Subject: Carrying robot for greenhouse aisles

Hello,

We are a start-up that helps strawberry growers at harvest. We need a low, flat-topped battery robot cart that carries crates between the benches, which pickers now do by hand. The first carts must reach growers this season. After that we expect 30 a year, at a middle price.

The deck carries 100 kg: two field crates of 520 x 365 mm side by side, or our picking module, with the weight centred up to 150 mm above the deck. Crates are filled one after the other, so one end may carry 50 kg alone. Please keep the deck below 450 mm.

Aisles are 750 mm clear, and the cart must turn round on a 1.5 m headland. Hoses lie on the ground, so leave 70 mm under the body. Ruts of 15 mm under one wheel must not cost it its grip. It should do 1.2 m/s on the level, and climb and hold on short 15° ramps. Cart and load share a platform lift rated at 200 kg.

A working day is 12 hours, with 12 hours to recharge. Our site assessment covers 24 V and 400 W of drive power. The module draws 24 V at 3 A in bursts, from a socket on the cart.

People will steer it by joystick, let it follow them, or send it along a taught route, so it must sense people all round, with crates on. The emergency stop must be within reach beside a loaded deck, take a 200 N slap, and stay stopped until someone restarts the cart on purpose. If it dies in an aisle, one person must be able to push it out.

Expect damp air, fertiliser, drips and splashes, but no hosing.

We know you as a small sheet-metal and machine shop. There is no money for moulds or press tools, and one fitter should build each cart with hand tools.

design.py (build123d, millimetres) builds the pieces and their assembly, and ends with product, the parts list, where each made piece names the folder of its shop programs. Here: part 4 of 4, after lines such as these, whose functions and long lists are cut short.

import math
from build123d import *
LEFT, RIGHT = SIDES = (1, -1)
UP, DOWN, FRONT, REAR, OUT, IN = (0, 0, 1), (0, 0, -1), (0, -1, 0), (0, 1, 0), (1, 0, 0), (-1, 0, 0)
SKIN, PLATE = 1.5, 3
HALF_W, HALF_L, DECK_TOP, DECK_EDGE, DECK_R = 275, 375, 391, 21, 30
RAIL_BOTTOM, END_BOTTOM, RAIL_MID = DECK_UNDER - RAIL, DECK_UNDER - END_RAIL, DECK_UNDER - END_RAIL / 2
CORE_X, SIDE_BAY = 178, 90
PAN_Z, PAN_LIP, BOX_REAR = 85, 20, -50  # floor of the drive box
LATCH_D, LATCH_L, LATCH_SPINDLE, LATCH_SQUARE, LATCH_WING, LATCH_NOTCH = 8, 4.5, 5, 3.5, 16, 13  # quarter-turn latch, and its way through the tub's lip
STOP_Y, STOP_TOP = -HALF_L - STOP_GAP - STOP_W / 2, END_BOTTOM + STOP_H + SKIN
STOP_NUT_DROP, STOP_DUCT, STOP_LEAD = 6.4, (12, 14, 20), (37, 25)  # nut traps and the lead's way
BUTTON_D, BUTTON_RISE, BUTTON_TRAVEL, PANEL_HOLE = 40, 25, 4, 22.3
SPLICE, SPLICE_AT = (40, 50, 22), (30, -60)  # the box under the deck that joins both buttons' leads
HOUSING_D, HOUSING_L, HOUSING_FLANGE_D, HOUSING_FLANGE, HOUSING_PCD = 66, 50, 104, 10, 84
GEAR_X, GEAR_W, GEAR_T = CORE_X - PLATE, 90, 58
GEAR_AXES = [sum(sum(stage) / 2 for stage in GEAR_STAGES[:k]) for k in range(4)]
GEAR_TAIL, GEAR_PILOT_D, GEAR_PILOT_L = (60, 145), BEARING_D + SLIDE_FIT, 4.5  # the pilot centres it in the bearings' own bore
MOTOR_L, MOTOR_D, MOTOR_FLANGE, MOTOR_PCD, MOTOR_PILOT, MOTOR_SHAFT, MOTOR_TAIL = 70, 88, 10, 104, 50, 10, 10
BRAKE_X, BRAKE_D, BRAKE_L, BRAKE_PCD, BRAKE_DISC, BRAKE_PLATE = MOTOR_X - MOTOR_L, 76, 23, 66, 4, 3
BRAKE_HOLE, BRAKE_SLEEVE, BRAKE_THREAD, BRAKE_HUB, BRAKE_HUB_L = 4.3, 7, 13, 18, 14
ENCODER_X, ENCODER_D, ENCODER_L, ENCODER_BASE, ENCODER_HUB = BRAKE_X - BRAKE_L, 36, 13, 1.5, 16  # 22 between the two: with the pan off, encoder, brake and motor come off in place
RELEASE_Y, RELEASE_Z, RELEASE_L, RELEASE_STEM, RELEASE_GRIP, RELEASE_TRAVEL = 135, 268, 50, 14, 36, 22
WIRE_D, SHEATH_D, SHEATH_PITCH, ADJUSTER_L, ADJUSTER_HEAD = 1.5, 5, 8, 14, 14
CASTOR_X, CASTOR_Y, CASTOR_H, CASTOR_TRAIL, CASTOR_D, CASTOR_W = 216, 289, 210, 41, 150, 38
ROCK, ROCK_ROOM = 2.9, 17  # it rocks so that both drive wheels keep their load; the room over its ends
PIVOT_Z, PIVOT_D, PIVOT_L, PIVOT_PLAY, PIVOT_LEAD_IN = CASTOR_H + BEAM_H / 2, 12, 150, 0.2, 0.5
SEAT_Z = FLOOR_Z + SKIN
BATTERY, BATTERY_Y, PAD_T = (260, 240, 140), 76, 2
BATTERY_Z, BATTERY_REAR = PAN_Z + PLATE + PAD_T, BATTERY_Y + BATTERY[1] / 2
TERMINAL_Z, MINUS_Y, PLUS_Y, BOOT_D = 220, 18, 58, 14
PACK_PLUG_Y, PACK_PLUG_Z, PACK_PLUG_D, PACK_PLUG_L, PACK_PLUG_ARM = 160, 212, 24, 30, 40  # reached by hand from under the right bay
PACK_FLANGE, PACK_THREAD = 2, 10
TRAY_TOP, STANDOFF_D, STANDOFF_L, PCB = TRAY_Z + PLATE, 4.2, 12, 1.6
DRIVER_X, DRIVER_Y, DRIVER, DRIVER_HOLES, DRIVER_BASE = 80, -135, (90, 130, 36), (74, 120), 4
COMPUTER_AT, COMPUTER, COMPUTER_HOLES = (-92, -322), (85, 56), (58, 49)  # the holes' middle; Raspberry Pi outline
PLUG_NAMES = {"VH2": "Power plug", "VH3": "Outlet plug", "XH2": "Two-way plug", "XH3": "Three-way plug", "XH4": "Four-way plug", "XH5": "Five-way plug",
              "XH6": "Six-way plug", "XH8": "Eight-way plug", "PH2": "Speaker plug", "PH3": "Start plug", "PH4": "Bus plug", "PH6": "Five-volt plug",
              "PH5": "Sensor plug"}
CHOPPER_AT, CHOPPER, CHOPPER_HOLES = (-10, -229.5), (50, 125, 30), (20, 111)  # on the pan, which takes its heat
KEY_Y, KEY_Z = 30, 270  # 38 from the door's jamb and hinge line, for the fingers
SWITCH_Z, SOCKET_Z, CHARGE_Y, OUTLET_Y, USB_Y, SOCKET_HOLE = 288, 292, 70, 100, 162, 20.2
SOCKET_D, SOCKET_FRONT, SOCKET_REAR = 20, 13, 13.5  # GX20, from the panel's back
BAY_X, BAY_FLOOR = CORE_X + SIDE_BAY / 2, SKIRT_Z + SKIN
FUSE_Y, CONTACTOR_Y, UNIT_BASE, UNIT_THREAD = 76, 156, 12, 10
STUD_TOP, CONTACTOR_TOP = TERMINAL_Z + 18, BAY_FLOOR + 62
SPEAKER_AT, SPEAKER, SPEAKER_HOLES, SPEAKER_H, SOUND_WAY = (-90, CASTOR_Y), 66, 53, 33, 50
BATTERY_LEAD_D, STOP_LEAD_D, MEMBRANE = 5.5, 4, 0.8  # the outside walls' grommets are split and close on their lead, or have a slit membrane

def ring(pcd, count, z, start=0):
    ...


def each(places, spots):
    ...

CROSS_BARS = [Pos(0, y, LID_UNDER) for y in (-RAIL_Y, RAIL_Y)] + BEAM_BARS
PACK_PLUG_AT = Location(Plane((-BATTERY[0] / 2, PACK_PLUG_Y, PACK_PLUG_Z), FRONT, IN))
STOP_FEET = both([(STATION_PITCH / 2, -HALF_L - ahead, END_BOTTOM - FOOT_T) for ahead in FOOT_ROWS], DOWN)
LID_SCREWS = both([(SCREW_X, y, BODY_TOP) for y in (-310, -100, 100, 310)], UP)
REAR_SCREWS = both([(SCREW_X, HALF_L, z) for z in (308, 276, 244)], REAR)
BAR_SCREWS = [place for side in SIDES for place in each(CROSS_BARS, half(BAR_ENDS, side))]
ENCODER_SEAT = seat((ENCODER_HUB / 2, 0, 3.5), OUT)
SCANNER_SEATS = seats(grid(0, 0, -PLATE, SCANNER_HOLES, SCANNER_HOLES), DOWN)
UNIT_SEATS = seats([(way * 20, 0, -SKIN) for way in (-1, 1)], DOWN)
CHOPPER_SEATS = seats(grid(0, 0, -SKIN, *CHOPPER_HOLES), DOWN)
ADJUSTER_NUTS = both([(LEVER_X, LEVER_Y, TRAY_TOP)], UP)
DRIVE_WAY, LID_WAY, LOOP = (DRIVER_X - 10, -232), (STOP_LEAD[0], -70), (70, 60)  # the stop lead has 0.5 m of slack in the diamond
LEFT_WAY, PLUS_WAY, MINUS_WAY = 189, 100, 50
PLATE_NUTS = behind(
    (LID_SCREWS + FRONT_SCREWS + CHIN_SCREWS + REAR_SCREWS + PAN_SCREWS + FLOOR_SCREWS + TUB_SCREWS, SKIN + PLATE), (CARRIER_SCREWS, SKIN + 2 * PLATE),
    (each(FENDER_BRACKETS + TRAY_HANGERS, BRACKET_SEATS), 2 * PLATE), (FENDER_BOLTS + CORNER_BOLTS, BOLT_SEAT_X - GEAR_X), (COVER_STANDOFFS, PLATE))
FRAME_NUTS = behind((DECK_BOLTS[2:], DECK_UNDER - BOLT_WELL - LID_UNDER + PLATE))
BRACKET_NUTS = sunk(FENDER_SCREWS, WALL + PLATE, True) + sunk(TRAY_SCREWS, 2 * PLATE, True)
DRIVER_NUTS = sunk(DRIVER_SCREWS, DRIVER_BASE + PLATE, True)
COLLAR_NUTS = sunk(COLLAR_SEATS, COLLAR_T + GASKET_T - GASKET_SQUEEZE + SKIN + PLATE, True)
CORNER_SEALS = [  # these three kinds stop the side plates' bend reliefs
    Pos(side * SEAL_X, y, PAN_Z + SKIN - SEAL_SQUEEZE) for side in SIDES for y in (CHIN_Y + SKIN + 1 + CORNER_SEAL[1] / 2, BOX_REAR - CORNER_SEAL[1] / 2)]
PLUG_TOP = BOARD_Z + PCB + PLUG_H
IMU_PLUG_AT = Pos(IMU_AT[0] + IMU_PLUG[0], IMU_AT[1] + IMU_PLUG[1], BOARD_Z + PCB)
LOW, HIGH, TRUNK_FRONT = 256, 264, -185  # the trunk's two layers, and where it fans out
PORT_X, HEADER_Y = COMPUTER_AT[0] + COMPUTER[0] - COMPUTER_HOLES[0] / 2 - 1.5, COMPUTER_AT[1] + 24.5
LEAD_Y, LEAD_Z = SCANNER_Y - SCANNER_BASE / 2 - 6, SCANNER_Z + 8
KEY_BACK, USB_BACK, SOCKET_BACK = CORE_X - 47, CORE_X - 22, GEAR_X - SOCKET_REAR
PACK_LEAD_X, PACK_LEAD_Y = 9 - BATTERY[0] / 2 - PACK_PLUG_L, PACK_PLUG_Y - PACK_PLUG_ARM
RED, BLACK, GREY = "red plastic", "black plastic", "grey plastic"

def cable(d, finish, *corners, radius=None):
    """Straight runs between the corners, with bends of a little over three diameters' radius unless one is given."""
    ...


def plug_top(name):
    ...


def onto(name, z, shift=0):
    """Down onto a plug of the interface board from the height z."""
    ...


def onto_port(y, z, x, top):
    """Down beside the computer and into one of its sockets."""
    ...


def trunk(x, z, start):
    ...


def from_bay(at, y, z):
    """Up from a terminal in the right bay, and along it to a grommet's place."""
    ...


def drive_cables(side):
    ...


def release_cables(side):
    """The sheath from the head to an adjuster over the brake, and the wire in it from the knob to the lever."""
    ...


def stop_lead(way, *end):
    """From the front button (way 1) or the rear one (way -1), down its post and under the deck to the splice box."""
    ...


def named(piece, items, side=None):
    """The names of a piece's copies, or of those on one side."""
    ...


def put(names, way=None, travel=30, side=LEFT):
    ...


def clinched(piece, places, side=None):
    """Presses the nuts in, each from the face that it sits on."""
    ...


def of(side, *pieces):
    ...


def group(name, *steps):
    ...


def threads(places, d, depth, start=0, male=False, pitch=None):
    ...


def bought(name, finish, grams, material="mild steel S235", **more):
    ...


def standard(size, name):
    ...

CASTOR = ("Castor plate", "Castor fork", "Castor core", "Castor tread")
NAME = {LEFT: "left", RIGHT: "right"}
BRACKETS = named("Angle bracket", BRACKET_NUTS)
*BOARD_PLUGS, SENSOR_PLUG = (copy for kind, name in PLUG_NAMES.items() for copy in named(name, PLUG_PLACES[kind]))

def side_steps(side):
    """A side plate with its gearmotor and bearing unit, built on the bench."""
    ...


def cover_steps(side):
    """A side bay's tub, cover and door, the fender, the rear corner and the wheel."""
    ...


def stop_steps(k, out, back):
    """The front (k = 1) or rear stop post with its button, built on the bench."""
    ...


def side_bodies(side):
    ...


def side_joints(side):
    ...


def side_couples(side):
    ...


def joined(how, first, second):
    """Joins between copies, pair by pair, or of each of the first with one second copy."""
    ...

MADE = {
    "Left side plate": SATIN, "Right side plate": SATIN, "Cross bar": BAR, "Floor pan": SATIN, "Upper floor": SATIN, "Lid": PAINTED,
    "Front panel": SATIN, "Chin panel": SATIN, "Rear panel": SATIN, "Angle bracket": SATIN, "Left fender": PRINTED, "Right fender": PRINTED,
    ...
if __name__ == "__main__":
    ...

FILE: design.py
    STANDARD = {
        "ISO7380 M4x8": ("Shroud screw",), "ISO7380 M4x10": ("Unit screw", "Speaker screw", "Chopper screw"), "ISO7380 M4x12": ("Collar screw",), "ISO7380 M4x35": ("Buffer screw",),
        "ISO7380 M5x8": ("Floor screw", "Lid screw", "Front screw", "Rear screw", "Tub screw", "Cover screw"),
        "ISO7380 M5x10": ("Fender screw", "Corner screw", "Fender bracket screw", "Plate bracket screw"), "ISO7380 M5x12": ("Carrier screw", "Tongue screw", "Stop foot screw", "End stop screw"),
        "ISO7380 M5x16": ("Station screw",), "ISO7380 M5x35": ("Lip screw",), "ISO7380 M8x16": ("Gearbox screw",),
        "ISO10642 M4x12": ("Flush screw",), "ISO10642 M4x20": ("Deck screw",), "ISO10642 M4x25": ("Lap screw",),
        "ISO4026 M3x3": ("Encoder set screw",), "ISO4026 M5x6": ("Pivot set screw",),
        "ISO4762 M2.5x6": ("Computer screw",), "ISO4762 M3x6": ("Board screw",), "ISO4762 M3x10": ("Stop cap screw", "Scanner screw"), "ISO4762 M4x10": ("Driver screw",),
        "ISO4762 M4x35": ("Brake screw",), "ISO4762 M5x10": ("Plate screw",), "ISO4762 M5x12": ("Hub screw",), "ISO4762 M5x16": ("Bar screw",),
        "ISO4762 M5x80": ("Fender bolt", "Corner bolt"), "ISO4762 M6x20": ("Motor screw",), "ISO4762 M6x50": ("Block screw", "Hanger screw"),
        "ISO4762 M6x70": ("Deck bolt",), "ISO4762 M8x14": ("Wheel bolt",), "ISO4762 M8x25": ("Housing bolt",),
        "ISO4017 M8x20": ("Inner castor bolt",), "ISO4017 M8x25": ("Outer castor bolt",), "ISO7089 M4": ("Buffer washer",),
        "ISO4032 M3": ("Stop cap nut",), "ISO10511 M4": ("Speaker nut",),
        "CLINCH M4": ("Collar nut", "Driver nut"), "CLINCH M5": ("Plate nut", "Bracket nut", "Sill nut"), "CLINCH M6": ("Frame nut", "Adjuster nut"),
        "STANDOFF M2.5x12": ("Computer standoff",), "STANDOFF M3x12": ("Board standoff",), "RIVET 3x2.5": ("Cover rivet", "Door rivet")}
    WHEEL = "pneumatic lug wheel 280 x 90 on a split steel rim, 4 holes on PCD 92"
    GEARHEAD = "flat hollow-shaft gearbox 47:1, 90 frame, bore 25, pilot 52, 50 N m, 100 N m in an emergency stop"
    MOTOR = "brushless motor 24 V 200 W, 90 frame, 0.64 N m at 3000 rpm, 4100 rpm at most, Hall sensors, second shaft end"
    BRAKE = "spring-applied brake 1 N m, 24 V 9 W, bore 10, 76 x 23, with hand release lever and its NC switch"
    ENCODER = "incremental encoder kit 36 on an adapter plate, bore 10, 1000 lines, 5 V"
    RELEASE = "twin Bowden cable control 22 mm, T grip, pull 22 and turn to lock"
    SWIVEL = "swivel castor with brake, 150 x 38 PU, plate 108 x 108, 150 kg"
    STOP = "emergency stop button 22 mm, 40 mm head, twist release, 2 NC, 10 A"
    KEY = "panel key switch 22 mm, IP65, off - on - start with spring return to on, 2 NO, 10 A"
    HINGE, USB = "torque hinge 30 x 26 x 1, stainless, 0.1 N m", "USB-A panel socket 22 mm, 5 V 1.5 A"
    LATCH = "miniature quarter-turn cam latch M8 with wing and detents, grip 3, stainless"
    sponge = lambda section, grams: bought(f"self-adhesive closed-cell EPDM sponge strip {section}, cut to length", "black rubber", grams, "foam")
    barrel = lambda d, depth: threads([Location()], d, depth, male=True, pitch=1.5)
    panel_nut = lambda d: threads([Location()], d, 4, pitch=1.5)
    socket = threads([Pos(0, 0, SOCKET_FRONT)], SOCKET_D, SOCKET_FRONT, male=True, pitch=1)
    base = threads(UNIT_SEATS, 4, SKIN + UNIT_THREAD, SKIN)

    product = {
        "name": "Greenhouse carrier robot, two-wheel drive",
        "yearly": 30,
        "pieces": {
            **{name: {"folder": name.lower().replace(" ", "_"), "material": material, "finish": finish} for name, (material, finish) in MADE.items()},
            **{name: standard(size, name) for size, names in STANDARD.items() for name in names},
            "Corner insert": {"bought": "INSERT M5x8"}, "Deck insert": {"bought": "INSERT M4x8"}, "Stop insert": {"bought": "INSERT M5x8"},
            "Bearing outer ring": {"bought": "BEARING 6205"}, "Bearing inner ring": {"bought": "BEARING 6205"}, "O-ring": {"bought": "ORING 64x2"},
            "Shaft seal": bought("rotary shaft seal 30 x 47 x 7, type AS, nbr", "black rubber", 16, "rubber"),
            "Bore circlip": bought("bore circlip DIN 472 52 x 2, groove 55 x 2.15", "blackened spring steel", 8.8, "spring steel", flexible=True),
            "Shaft circlip": bought("shaft circlip DIN 471 25 x 1.2, groove 23.9 x 1.3", "blackened spring steel", 1.8, "spring steel", flexible=True),
            "Gearbox key": bought("parallel key DIN6885 A 8 x 7 x 40, steel C45", "bright steel", 17, "steel C45"),
            "Brake key": bought("parallel key DIN6885 A 3 x 3 x 12, steel C45", "bright steel", 0.8, "steel C45"),
            "Tyre": bought(WHEEL, "#2b2b2b rubber", 1900, "rubber"), "Rim": bought(WHEEL, "black paint", 1150),
            "Gearbox case": bought(GEARHEAD, "grey paint", 1750, "aluminium A380", threads=threads(
                ring(HOUSING_PCD, 4, 0, 45) + [Pos(way * GEAR_TAIL[0] / 2, GEAR_TAIL[1], 0) for way in (-1, 1)], 8, 16)
                + threads(each([Location((0, GEAR_AXES[3], -GEAR_T), (0, 180, 0))], ring(MOTOR_PCD, 4, 0, 45)), 6, 14)),
            "Gearbox output": bought(GEARHEAD, "steel", 600), "Gearbox slow shaft": bought(GEARHEAD, "steel", 220),
            "Gearbox fast shaft": bought(GEARHEAD, "steel", 170), "Gearbox pinion": bought(GEARHEAD, "steel", 40),
            "Motor stator": bought(MOTOR, "black paint", 1350, threads=threads(ring(BRAKE_PCD, 3, MOTOR_L, 90), 4, BRAKE_THREAD)), "Motor rotor": bought(MOTOR, "steel", 450),
            "Brake body": bought(BRAKE, "zinc steel", 450), "Brake disc": bought(BRAKE, "black paint", 40), "Brake lever": bought(BRAKE, "zinc steel", 40),
            "Release head": bought(RELEASE, "black plastic", 18, "PA6", threads=barrel(22, 13)), "Release knob": bought(RELEASE, "#c8143c plastic", 30, "PA6"),
            "Release nut": bought(RELEASE, "black plastic", 3, "PA6", threads=panel_nut(22)),
            "Cable adjuster": bought("Bowden cable adjuster M6 with lock nut", "nickel", 6, "brass C360", threads=threads([Location()], 6, ADJUSTER_L, male=True)),
            "Pivot pin": bought("ground shaft 12 f7 x 150, stainless, chamfered", "stainless steel", 133, "stainless steel 420"),
            "Pivot bush": bought("flanged plain bush 12 x 14 x 15, flange 20, plastic", "dark grey plastic", 1.1, "PA6"),
            "Rail shim": bought("shim ring 6 x 12 x 0.5, stainless, DIN 988", "stainless steel", 0.3, "stainless steel 304"),
            "Latch barrel": bought(LATCH, "stainless steel", 2, "stainless steel 303", threads=threads([Location()], LATCH_D, LATCH_L, male=True, pitch=0.75)),
            "Latch nut": bought(LATCH, "stainless steel", 0.7, "stainless steel 303", threads=threads([Location()], LATCH_D, 2.5, pitch=0.75)),
            "Latch knob": bought(LATCH, "stainless steel", 3, "stainless steel 303"), "Latch pawl": bought(LATCH, "stainless steel", 2.5, "stainless steel 304"),
            "Lid seal": sponge("32 x 10 with bead", 15), "Seam seal": sponge("15 x 5", 3), "Corner seal": sponge("12 x 6", 0.1), "Slot seal": sponge("12 x 6", 0.4),
            "Bar seal": sponge("12 x 6", 0.1), "Chin seal": sponge("6 x 6", 0.7),
            "Encoder case": bought(ENCODER, "black paint", 30, "aluminium 6061-T6"),
            "Encoder disc": bought(ENCODER, "aluminium", 4, "aluminium 6061-T6", threads=threads([ENCODER_SEAT], 3, (ENCODER_HUB - MOTOR_TAIL) / 2)),
            "Castor plate": bought(SWIVEL, "zinc steel", 520), "Castor fork": bought(SWIVEL, "zinc steel", 760),
            "Castor core": bought(SWIVEL, "light grey plastic", 330, "PA6"), "Castor tread": bought(SWIVEL, "#0a64d8 plastic", 230, "TPU"),
            "Hinge leaf": bought(HINGE, "stainless steel", 5, "stainless steel 304"), "Hinge flap": bought(HINGE, "stainless steel", 4, "stainless steel 304"),
            "Cover standoff": bought("male-female hexagon standoff M5 x 90 + 8, 8 across flats, stainless", "stainless steel", 39, "stainless steel 303",
                                     threads=threads([Location()], 5, 8, male=True) + threads([Pos(0, 0, SIDE_BAY)], 5, 12)),
            "Battery": bought("lithium iron phosphate battery 24 V 40 Ah with protection board, thermistor, 60 A fuse and sealed socket", "#1478f0 plastic", 10000, "ABS",
                              threads=threads([Pos(0, -BATTERY_Y, -BATTERY_Z) * PACK_PLUG_AT * Pos(0, 0, PACK_FLANGE + PACK_THREAD)], PACK_PLUG_D, PACK_THREAD, male=True, pitch=2)),
            "Battery plug": bought("right-angle battery plug M24, 2 poles, 50 A, IP67, with locking ring", "black plastic", 45, "PA6",
                                   threads=threads([Pos(0, 0, PACK_FLANGE + PACK_THREAD)], PACK_PLUG_D, PACK_THREAD - 1, pitch=2)),
            "Brake chopper": bought("potted brake chopper, cuts in at 30 V, with 2 ohm resistor, 15 A for 30 s", "aluminium", 400, "aluminium 6061-T6",
                                    threads=threads(CHOPPER_SEATS, 4, SKIN + UNIT_THREAD, SKIN)),
            "Battery strap": bought("webbing strap 25 mm with hook-and-loop ends", "black fabric", 20, "fabric", flexible=True),
            "Scanner": bought("2D laser scanner sensor 270 degrees, 24 V 4 W, USB", "black plastic", 210, "PC", threads=threads(SCANNER_SEATS, 3, PLATE + 8, PLATE)),
            "Motor driver": bought("brushless motor driver 24 V, 10 A rated, 25 A peak, RS-485", "dark grey paint", 450, "aluminium A380"),
            "Computer": bought("single-board computer 85 x 56, 5 V 2.5 A, with heat sink", "#1f7a3a plastic", 55, "FR4"),
            **{name: bought(f"JST {kind[:2]} {kind[2]}-way header with keyed plug, {amps} A", "white plastic", round(grams * int(kind[2]), 1), "PA6")
               for series, amps, grams in (("VH", 10, 1), ("XH", 3, 0.3), ("PH", 2, 0.2)) for kind, name in PLUG_NAMES.items() if kind[:2] == series},
            "Minus post": bought("insulated terminal post M6, 100 A, with boot", "black plastic", 35, "PA6", threads=base),
            "Fuse block": bought("fuse block 32 V, 40 A main fuse and two 10 A blade fuses, with terminal boots", "black plastic", 90, "PA6", threads=base),
            "Contactor": bought("sealed DC contactor 50 A, coil 24 V 4 W, with terminal boots", "black plastic", 190, "PA6", threads=base),
            "Receiver": bought("joystick receiver 2.4 GHz with through-panel aerial, USB 5 V 0.1 A", "dark grey plastic", 40, "ABS", threads=base),
            "Speaker": bought("splash-proof speaker, 66 square, front flange, 8 ohm, 5 W", "black paint", 140),
            "Stop button body": bought(STOP, "chrome", 20, "zinc", threads=barrel(22, 13)), "Stop button head": bought(STOP, "#c8143c plastic", 12, "PA6"),
            "Stop button nut": bought(STOP, "grey plastic", 4, "PA6", threads=panel_nut(22)), "Stop button contacts": bought(STOP, "grey plastic", 28, "PA6"),
            "Key switch body": bought(KEY, "black plastic", 12, "PA6", threads=barrel(22, 13)), "Key switch lock": bought(KEY, "chrome", 24, "zinc"),
            "Key switch nut": bought(KEY, "grey plastic", 3, "PA6", threads=panel_nut(22)), "Key switch contacts": bought(KEY, "grey plastic", 28, "PA6"),
            "Charging socket": bought("GX20 panel socket, 2 female contacts, 10 A", "chrome", 20, "zinc", threads=socket),
            "Outlet socket": bought("GX20 panel socket, 3 female contacts, 10 A", "chrome", 20, "zinc", threads=socket),
            "Socket nut": bought("panel nut M20 x 1", "chrome", 2, "zinc", threads=threads([Location()], SOCKET_D, 2, pitch=1)),
            "USB socket": bought(USB, "black plastic", 12, "PA6", threads=barrel(22, 12)), "USB socket nut": bought(USB, "black plastic", 3, "PA6", threads=panel_nut(22)),
            "Side grommet": bought("push-in EPDM grommet, hole 20, bore 15, panel 3", "black rubber", 2, "rubber"),
            "Sheet grommet": bought("split EPDM sealing grommet, hole 20, for a cable of 5.5, panel 1.5", "black rubber", 3, "rubber"),

            "Lid grommet": bought("split EPDM sealing grommet, hole 20, for a cable of 4, panel 1.5", "black rubber", 3, "rubber"),
            "Drive grommet": bought("push-in EPDM grommet, hole 38, bore 30, panel 3", "black rubber", 5, "rubber"),
            "Outlet grommet": bought("push-in EPDM grommet with slit membrane, hole 38, bore 30, panel 1.5", "black rubber", 4, "rubber"),
            "Cable saddle": bought("self-adhesive cable saddle 46 x 30", "white plastic", 4, "PA6"),
            "Lead clip": bought("self-adhesive cable clip for 4 mm", "black plastic", 1, "PA6"),
            "Splice box": bought("self-adhesive sealed splice box 50 x 40 x 22, six joints, three entries for a cable of 4", "black plastic", 45, "ABS")},
        "bodies": {"chassis": ["Left side plate-1"], **side_bodies(LEFT), **side_bodies(RIGHT), "stop button": ["Stop button head-1"], "rear stop button": ["Stop button head-2"], "key": ["Key switch lock-1"],
                   "release": ["Release knob-1"],
                   "beam": ["Castor beam-1", *named("Pivot bush", 2), *named("Castor plate", 2), *named("Inner castor bolt", 4), *named("Outer castor bolt", 4)]},
        "joins": [
            *[join for side in SIDES for join in joined("press", named("Plate nut", PLATE_NUTS, side) + named("Frame nut", FRAME_NUTS, side), f"{NAME[side].title()} side plate-1")],
            *joined("press", named("Bracket nut", BRACKET_NUTS), BRACKETS), *joined("press", named("Adjuster nut", 2), "Electronics plate-1"),
            *joined("press", named("Collar nut", 8), [name for name in named("Scanner bracket", 2) for _ in COLLAR_NUTS]),
            *joined("press", named("Sill nut", 3), "Floor pan-1"),
            *joined("press", named("Computer standoff", 4) + named("Board standoff", 8) + named("Driver nut", 8), "Electronics plate-1"),
            *joined("press", named("Corner insert", 2), ["Left rear corner-1", "Right rear corner-1"]), *joined("press", named("Stop insert", 8), [name for name in named("Stop housing", 2) for _ in STOP_FEET]),
            *joined("press", named("Deck insert", 12), [name for piece in ("Corner cap A", "Corner cap B", "Grip") for name in named(piece, 2) for _ in range(2)]),
            *[join for side in SIDES for join in (
                [*of(side, "Shaft seal", "Bearing housing"), "press"], [*of(side, "Bore circlip", "Bearing housing"), "snap"],
                *joined("press", named("Bearing inner ring", 4, side), *of(side, "Wheel shaft")),
                *joined("glue", named("Corner seal", CORNER_SEALS, side) + of(side, "Slot seal", "Chin seal"), f"{NAME[side].title()} side plate-1"))],
            *joined("glue", named("Lid seal", 2) + named("Seam seal", 3), ["Front panel-1", "Rear panel-1", "Chin panel-1", "Rear panel-1", "Upper floor-1"]),
            *joined("glue", named("Bar seal", 2), "Cross bar-4"), *joined("press", named("Pivot bush", 2), "Castor beam-1"),
            *joined("solder", BOARD_PLUGS, "Interface board-1"), [SENSOR_PLUG, "Attitude board-1", "solder"],
            *joined("glue", named("Cable saddle", 2), "Upper floor-1"), *joined("glue", named("Lead clip", 4) + ["Splice box-1"], "Deck-1"),
            ["Battery pad-1", "Battery carrier-1", "glue"],
            *joined("snap", named("Side grommet", 3), ["Left side plate-1", "Right side plate-1", "Right side plate-1"]),
            *joined("snap", named("Drive grommet", 2), "Electronics plate-1"), ["Outlet grommet-1", "Left side tub-1", "snap"],
            *joined("snap", named("Sheet grommet", 2), "Right side tub-1"), ["Lid grommet-1", "Lid-1", "snap"]],
        "joints": [
            {"name": "beam", "type": "hinge", "on": "chassis", "moves": "beam", "at": [0, CASTOR_Y, PIVOT_Z], "axis": REAR, "range": [-ROCK, ROCK], "holds_by": "load"},
            {"name": "release", "type": "slide", "on": "chassis", "moves": "release", "at": [CORE_X, RELEASE_Y, RELEASE_Z], "axis": OUT, "range": [0, RELEASE_TRAVEL],
             "holds_by": ["Release knob-1", "Release head-1"]},
            *side_joints(LEFT), *side_joints(RIGHT),
            *[{"name": name, "type": "slide", "on": "chassis", "moves": name, "at": [0, y, STOP_TOP + BUTTON_RISE], "axis": DOWN,
               "range": [0, BUTTON_TRAVEL], "holds_by": [f"Stop button head-{k}", f"Stop button body-{k}"]}
              for k, name, y in ((1, "stop button", STOP_Y), (2, "rear stop button", -STOP_Y))],
            {"name": "key", "type": "hinge", "on": "chassis", "moves": "key", "at": [CORE_X, KEY_Y, KEY_Z], "axis": OUT, "range": [-90, 0],
             "holds_by": ["Key switch lock-1", "Key switch body-1"]}],
        "stops": [{"joint": "beam", "at": way * ROCK, "between": ["Castor beam-1", "Upper floor-1"]} for way in (-1, 1)],
        "couples": side_couples(LEFT) + side_couples(RIGHT),
        # 0.64 N m rated and 1.15 peak at the motor, through 47:1 at 85%; 4100 rpm is 87 at the wheel, 1.28 m/s on the level with the full tyre radius.
        # The loaded 15 degree climb takes 35 N m a wheel, a short-time duty, and firm ground with the load forward; parked there, 31 stand against each brake's 47.
        # Both brakes give 671 N, 0.39 g at 175 kg: the castors would lift at 0.53 g on the level, and at 0.51 g going down that slope, where (671 - 444) / 175 = 1.3 m/s2 stops it from 1.28 m/s in 0.63 m.
        "drives": [{"joint": NAME[side] + " wheel", "by": of(side, "Motor stator", "Motor rotor"), "rated": 26, "peak": 46, "speed": 523, "brake": True} for side in SIDES],
        "tools": [{"on": "Deck-1", "at": [0, 0, DECK_TOP], "payload_kg": 100}],
        "carries": [{"on": ["Deck-1"], "newtons": 981}],
        "rolls": {"along": FRONT, "wheels": [[f"{NAME[side]} {joint}", *of(side, tyre)] for side in SIDES for joint, tyre in (("wheel", "Tyre"), ("castor wheel", "Castor tread"))]},
        # Battery rail: 24 V 40 Ah pack with its own 60 A fuse, through its plug to the 40 A main fuse, on 6 mm2; every return ends on the minus post.
        # Drive rail: 24 V through the 50 A contactor to each driver on 4 mm2, 10 A rated and 18 A peak a motor.
        #   Each motor: three phases and Hall signals in one 7 mm cable to its driver; each encoder: 5 V from that driver, 4.5 mm cable.
        #   The brake chopper hangs on this rail at the right driver: if the pack is full, it holds 30 V against the 14 A of a loaded descent.
        # Keyed rail: 24 V, 10 A branch fuse, through the key switch to the interface board. From there: two scanners (0.17 A each),
        #   the 24 V outlet (3 A), and through the two NC contacts of both stop buttons, in series, the contactor's coil (0.17 A) and both brakes (0.38 A each),
        #   each switched by a transistor. The brake levers' switches lie in the coil's loop, so it can't drive while they are pulled.
        #   A latch on the board blocks those transistors when that loop opens or the computer's pulses cease for 0.2 s; only the key's start contact sets it again.
        # 5 V rail: 5 A converter on the interface board, for the computer (2.5 A), the USB outlet (1.5 A), amplifier and attitude board.
        # Signals: scanners and joystick receiver by USB to the computer; drivers by RS-485, attitude board by I2C and speaker from the interface board.
        # Charging: 4 A from the socket through the second 10 A branch fuse.
        "cables": [
            *[cable(BATTERY_LEAD_D, finish, (PACK_LEAD_X, PACK_LEAD_Y, z), (PACK_LEAD_X, y + 45, z), (PACK_LEAD_X, y, TERMINAL_Z), (BOOT_D / 2 - BAY_X, y, TERMINAL_Z))
              for y, z, finish in ((PLUS_Y, PACK_PLUG_Z + 3.5, RED), (MINUS_Y, PACK_PLUG_Z - 3.5, BLACK))],
            cable(5.5, RED, (-BAY_X, 2 * FUSE_Y - PLUS_Y, STUD_TOP), (-BAY_X, 2 * FUSE_Y - PLUS_Y, CONTACTOR_TOP - 4), (-BAY_X, CONTACTOR_Y - 16, CONTACTOR_TOP - 4)),
            *drive_cables(LEFT), *drive_cables(RIGHT), *release_cables(LEFT), *release_cables(RIGHT),
            cable(6, RED, (CHOPPER_AT[0] - CHOPPER[0] / 2, DRIVE_WAY[1] - 9, PAN_Z + 12), (-DRIVE_WAY[0] - 1, DRIVE_WAY[1] - 9, PAN_Z + 12),
                  (-DRIVE_WAY[0] - 1, DRIVE_WAY[1] - 9, TRAY_TOP + 24), (-DRIVE_WAY[0] - 1, DRIVER_Y - DRIVER[1] / 2 + 11, TRAY_TOP + 24)),
            cable(2.5, RED, *from_bay((-BAY_X - 18, FUSE_Y - 12, BAY_FLOOR + 28), PLUS_WAY - 4, SWITCH_Z + 3), (-130, PLUS_WAY - 4, SWITCH_Z + 3),
                  (-100, PLUS_WAY - 10, 298), (70, KEY_Y + 14, 298), (105, KEY_Y + 14, KEY_Z + 5), (KEY_BACK, KEY_Y + 14, KEY_Z + 5)),
            cable(2.5, RED, (KEY_BACK, KEY_Y - 14, KEY_Z + 5), (105, KEY_Y - 14, KEY_Z + 5), (75, KEY_Y - 14, HIGH), *trunk(18, HIGH, KEY_Y - 14), *onto("supply", HIGH, -1.5)),
            cable(3, GREY, (KEY_BACK, KEY_Y - 6, KEY_Z - 5), (105, KEY_Y - 6, KEY_Z - 5), (75, KEY_Y - 6, LOW - 11), *trunk(2, LOW - 11, KEY_Y - 6),
                  (2, -222, LOW), (2, -300, LOW), *onto("start", LOW)),
            cable(2.5, BLACK, *from_bay((-BAY_X, MINUS_Y + 4, STUD_TOP), MINUS_WAY - 2.5, SWITCH_Z - 3.5), (-150, MINUS_WAY - 2.5, SWITCH_Z - 3.5),
                  (-110, MINUS_WAY - 2.5, HIGH + 5), *trunk(-18, HIGH + 5, MINUS_WAY - 2.5), *onto("supply", HIGH + 5, 1.5)),
            cable(2.5, RED, (-BAY_X - 18, FUSE_Y + 6, BAY_FLOOR + 28), (-BAY_X - 18, FUSE_Y + 6, SWITCH_Z + 3), (-BAY_X - 18, PLUS_WAY + 4, SWITCH_Z + 3),
                  (60, PLUS_WAY + 4, SWITCH_Z + 3), (80, PLUS_WAY - 10, 300), (110, CHARGE_Y + 3, SOCKET_Z), (SOCKET_BACK, CHARGE_Y + 3, SOCKET_Z)),
            cable(2.5, BLACK, *from_bay((-BAY_X - 4, MINUS_Y + 2, STUD_TOP), MINUS_WAY + 2.5, SWITCH_Z - 3.5), (-150, MINUS_WAY + 2.5, SWITCH_Z - 3.5),
                  (-110, CHARGE_Y - 3, SOCKET_Z), (SOCKET_BACK, CHARGE_Y - 3, SOCKET_Z)),
            cable(3.5, GREY, *from_bay((15 - BAY_X, CONTACTOR_Y + 8, BAY_FLOOR + 50), PLUS_WAY, SWITCH_Z + 4), (-70, PLUS_WAY, SWITCH_Z + 4),
                  *trunk(-12, HIGH, 55), *onto("coil", HIGH)),
            cable(5, BLACK, (SOCKET_BACK, OUTLET_Y, SOCKET_Z), (135, OUTLET_Y, SOCKET_Z), (95, 60, LOW), *trunk(17, LOW, 60), (40, -255, LOW), *onto("outlet", LOW)),
            cable(4, BLACK, (USB_BACK, USB_Y, SWITCH_Z), (120, USB_Y, SWITCH_Z), (80, USB_Y, LOW - 7), *trunk(16, LOW - 7, USB_Y), *onto("usb", LOW - 7)),
            cable(4, GREY, (BAY_X - 27, LEFT_WAY + 3, SWITCH_Z), (140, LEFT_WAY + 3, SWITCH_Z), (100, 180, HIGH + 5), *trunk(-5, HIGH + 5, 180), *onto_port(-1, 13, -14, HIGH + 5)),
            cable(3, BLACK, (*SPEAKER_AT, SEAT_Z + SPEAKER_H), (*SPEAKER_AT, 285), (SPEAKER_AT[0], 195, 285), (-60, 175, LOW - 7), *trunk(-16, LOW - 7, 150), *onto("speaker", LOW - 7)),
            cable(4, BLACK, (10, LEAD_Y, LEAD_Z), (10, 195, LEAD_Z), *trunk(8, LOW, 150), *onto("rear scanner", LOW)),
            cable(4, GREY, (-10, LEAD_Y, LEAD_Z), (-10, 195, LEAD_Z), *trunk(-8, LOW, 150), *onto_port(-19, 13, -20, LOW)),
            cable(4, BLACK, (10, -LEAD_Y, LEAD_Z), (10, -200, LEAD_Z), (10, -200, LOW - 6), *onto("front scanner", LOW - 6)),
            cable(4, GREY, (-10, -LEAD_Y, LEAD_Z), (-10, -200, LEAD_Z), (-24, -200, LOW - 6), (-6, -300, LOW - 6), *onto_port(-19, 6, -6, LOW - 6)),
            stop_lead(1, (STOP_LEAD[0], SPLICE_AT[1] - SPLICE[1] / 2, RAIL_MID)),
            stop_lead(-1, (-STOP_LEAD[0], SPLICE_AT[1], RAIL_MID), (SPLICE_AT[0] - SPLICE[0] / 2, SPLICE_AT[1], RAIL_MID)),
            cable(STOP_LEAD_D, BLACK, (SPLICE_AT[0] + SPLICE[0] / 2, SPLICE_AT[1], RAIL_MID), (LOOP[0], SPLICE_AT[1], RAIL_MID), (*LOOP, 362), (-LOOP[0], LOOP[1], 355), (-LOOP[0], LID_WAY[1], 348), (*LID_WAY, 348),
                  (*LID_WAY, LOW + 4), (LID_WAY[0], TRUNK_FRONT - 30, LOW + 4), *onto("stop", LOW + 4)),
            cable(3.5, GREY, (*tuple(IMU_PLUG_AT.position)[:2], plug_top("attitude")), (*tuple(IMU_PLUG_AT.position)[:2], 242), *onto("attitude", 242)),
            cable(4, RED, *onto("computer", 246)[::-1], (COMPUTER_AT[0] - 20, HEADER_Y, 246), (COMPUTER_AT[0] - 20, HEADER_Y, PLUG_TOP)),
            cable(3.5, GREY, *onto("link", 241)[::-1], (COMPUTER_AT[0] + 5, HEADER_Y, 241), (COMPUTER_AT[0] + 5, HEADER_Y, PLUG_TOP))],
        "order": [
            *[group(bracket, put(bracket), put(nut, DOWN, 5)) for bracket, nut in zip(BRACKETS, named("Bracket nut", BRACKET_NUTS))],
            *side_steps(LEFT), *side_steps(RIGHT), put("@left side"),
            put(named("Cross bar", CROSS_BARS), IN, 40), put(named("Bar screw", BAR_SCREWS, LEFT), OUT), put("@right side", IN, 200), put(named("Bar screw", BAR_SCREWS, RIGHT), IN),
            group("pan", put("Floor pan-1"), put(named("Sill nut", 3), REAR, 5), put("Brake chopper-1", UP), put(named("Chopper screw", 4), DOWN)),
            put("@pan", DOWN, 170), put(named("Floor screw", 12)[:6], DOWN),
            group("floor", put("Upper floor-1"), put("Speaker-1", UP), put(named("Speaker screw", 4), DOWN), put(named("Speaker nut", 4), UP), put(named("Cable saddle", 2), UP),
                  put("Seam seal-3", DOWN)),
            put(named("Bar seal", 2), DOWN), put("@floor", DOWN, 170), put(named("Floor screw", 12)[6:], DOWN),
            put(["Key switch body-1", "Key switch lock-1"], OUT), put(["Release head-1", "Release knob-1"], OUT, 60), put("Release nut-1", IN, 60),
            {"put": ["Charging socket-1", "Outlet socket-1"], "path": [[-50, 0, 0], [0, 0, 70]]},
            put(["USB socket-1", *named("Socket nut", 2)], OUT), put(["Key switch nut-1", "USB socket nut-1"], IN), put("Key switch contacts-1", IN),
            put("Side grommet-1", OUT, 10), put(named("Side grommet", 3)[1:], IN, 10),
            put(["Battery hanger-1", "Beam block-1"], DOWN), put(named("Hanger screw", 2) + named("Block screw", 2), UP, 60),
            group("beam", put("Castor beam-1"), put("Pivot bush-1", FRONT), put("Pivot bush-2", REAR), *[put(of(side, *CASTOR), DOWN) for side in SIDES],
                  put(named("Outer castor bolt", 4) + named("Inner castor bolt", 4), DOWN)),
            put("@beam", DOWN, 40), put("Pivot pin-1", REAR, 170), put("Pivot set screw-1", DOWN),
            put("Battery buffer-1", FRONT), put(named("Buffer washer", 2), REAR), put(named("Buffer screw", 2), REAR, 40),
            group("battery", put("Battery carrier-1"), put("Battery pad-1", UP), put("Battery-1", UP, 110), {"put": ["Battery strap-1"], "in_place": "threaded"}),
            put("@battery", DOWN, 160), put(named("Carrier screw", 4), REAR), put(named("Tongue screw", 4), DOWN),
            group("interface", put("Interface board-1"), put(BOARD_PLUGS, UP)), group("attitude", put("Attitude board-1"), put(SENSOR_PLUG, UP)),
            group("electronics", put("Electronics plate-1"), put(named("Computer standoff", 4) + named("Board standoff", 8), DOWN), *clinched("Driver nut", DRIVER_NUTS),
                  *clinched("Adjuster nut", ADJUSTER_NUTS), put(named("Cable adjuster", 2), UP),
                  put(named("Drive grommet", 2), UP, 10), put(named("Motor driver", 2) + ["Computer-1"], UP), put("@interface", UP),
                  put("@attitude", UP), put(named("Driver screw", 8) + named("Computer screw", 4) + named("Board screw", 8), UP)),
            {"put": ["@electronics"], "path": [[0, 0, 3], [0, -330, 0]]}, put(named("Plate screw", 4), UP),
            *cover_steps(LEFT), *cover_steps(RIGHT), {"put": ["Battery plug-1"], "path": [[-PACK_THREAD - 2, 0, 0], [0, 0, -150]]},
            group("front", put("Front panel-1"), put("Lid seal-1", REAR)), group("chin", put("Chin panel-1"), put("Seam seal-1", REAR)),
            put("@chin", FRONT, 80), put("@front", FRONT, 80), put(named("Front screw", 9), FRONT),
            group("rear", put("Rear panel-1"), put(["Lid seal-2", "Seam seal-2"], FRONT)), put("@rear", REAR, 40), put(named("Rear screw", REAR_SCREWS), REAR),
            *[group(f"scanner {k}", put(f"Scanner bracket-{k}"), put(named("Collar nut", 8)[4 * k - 4 : 4 * k], DOWN, 5), put(f"Scanner-{k}", UP, 50),
                    put(named("Scanner screw", 8)[4 * k - 4 : 4 * k], DOWN)) for k in (1, 2)],
            group("lid", put("Lid-1"), put("@scanner 1", DOWN), put("@scanner 2", DOWN), put(named("Scanner gasket", 2), UP),
                  put(named("Scanner collar", 2), UP), put(named("Collar screw", 8), UP), put("Lid grommet-1", UP, 10)),
            put("@lid", UP, 60), put(named("Lid screw", LID_SCREWS), UP),
            group("diamond", put("Shroud-1"), put(["Post-1", "Post-3", "Post-4"], REAR), put(named("Shroud screw", 3), FRONT), put("Shroud-2", REAR),
                  put("Post-2", FRONT), put(named("Shroud screw", 6)[3:], REAR)),
            put("@diamond", UP),
            *[group(name, put(name), put(named("Deck insert", 12)[2 * k : 2 * k + 2], DOWN))
              for k, name in enumerate(named("Corner cap A", 2) + named("Corner cap B", 2) + named("Grip", 2))],
            group("deck", put("Deck-1"), put(named("End rail", 2), DOWN), put(named("Long rail", 2), DOWN), put(named("Cross rail", 2), DOWN),
                  *[put("@" + name, DOWN) for name in named("Corner cap A", 2) + named("Corner cap B", 2) + named("Grip", 2)],
                  put(named("Lap screw", 4) + named("Deck screw", 12), UP), put(named("Rail shim", 8), DOWN),
                  put(named("Lip screw", 4)[:2], FRONT, 40), put(named("Lip screw", 4)[2:], REAR, 40),
                  *[put(named("Flush screw", 4, side), OUT, side=side) for side in SIDES], put(named("Lead clip", 4) + ["Splice box-1"], DOWN)),
            *stop_steps(1, FRONT, REAR), *stop_steps(2, REAR, FRONT),
            group("top", put("@deck"), put("@stop post 1", FRONT, 40), put("@stop post 2", REAR, 40), put(named("Station screw", 4), DOWN),
                  put(named("End stop", 4), DOWN, 60), put(named("End stop screw", 8), DOWN)),
            put("@top", UP), put(named("Deck bolt", 4), UP, 80)],
        "show": [
            {"move": {"roll": 1200}, "seconds": 2.4},
            {"move": {"roll": 1080, "left fork": 180, "right fork": -180}, "seconds": 1},
            {"move": {"roll": 0}, "seconds": 2.2},
            {"move": {"stop button": BUTTON_TRAVEL}, "seconds": 0.4}],
        "spec": {"size": [2 * HALF_W, 910, STOP_TOP + BUTTON_RISE], "grams": 75000, "volts": 24, "watts": 400, "run_hours": 12},
    }
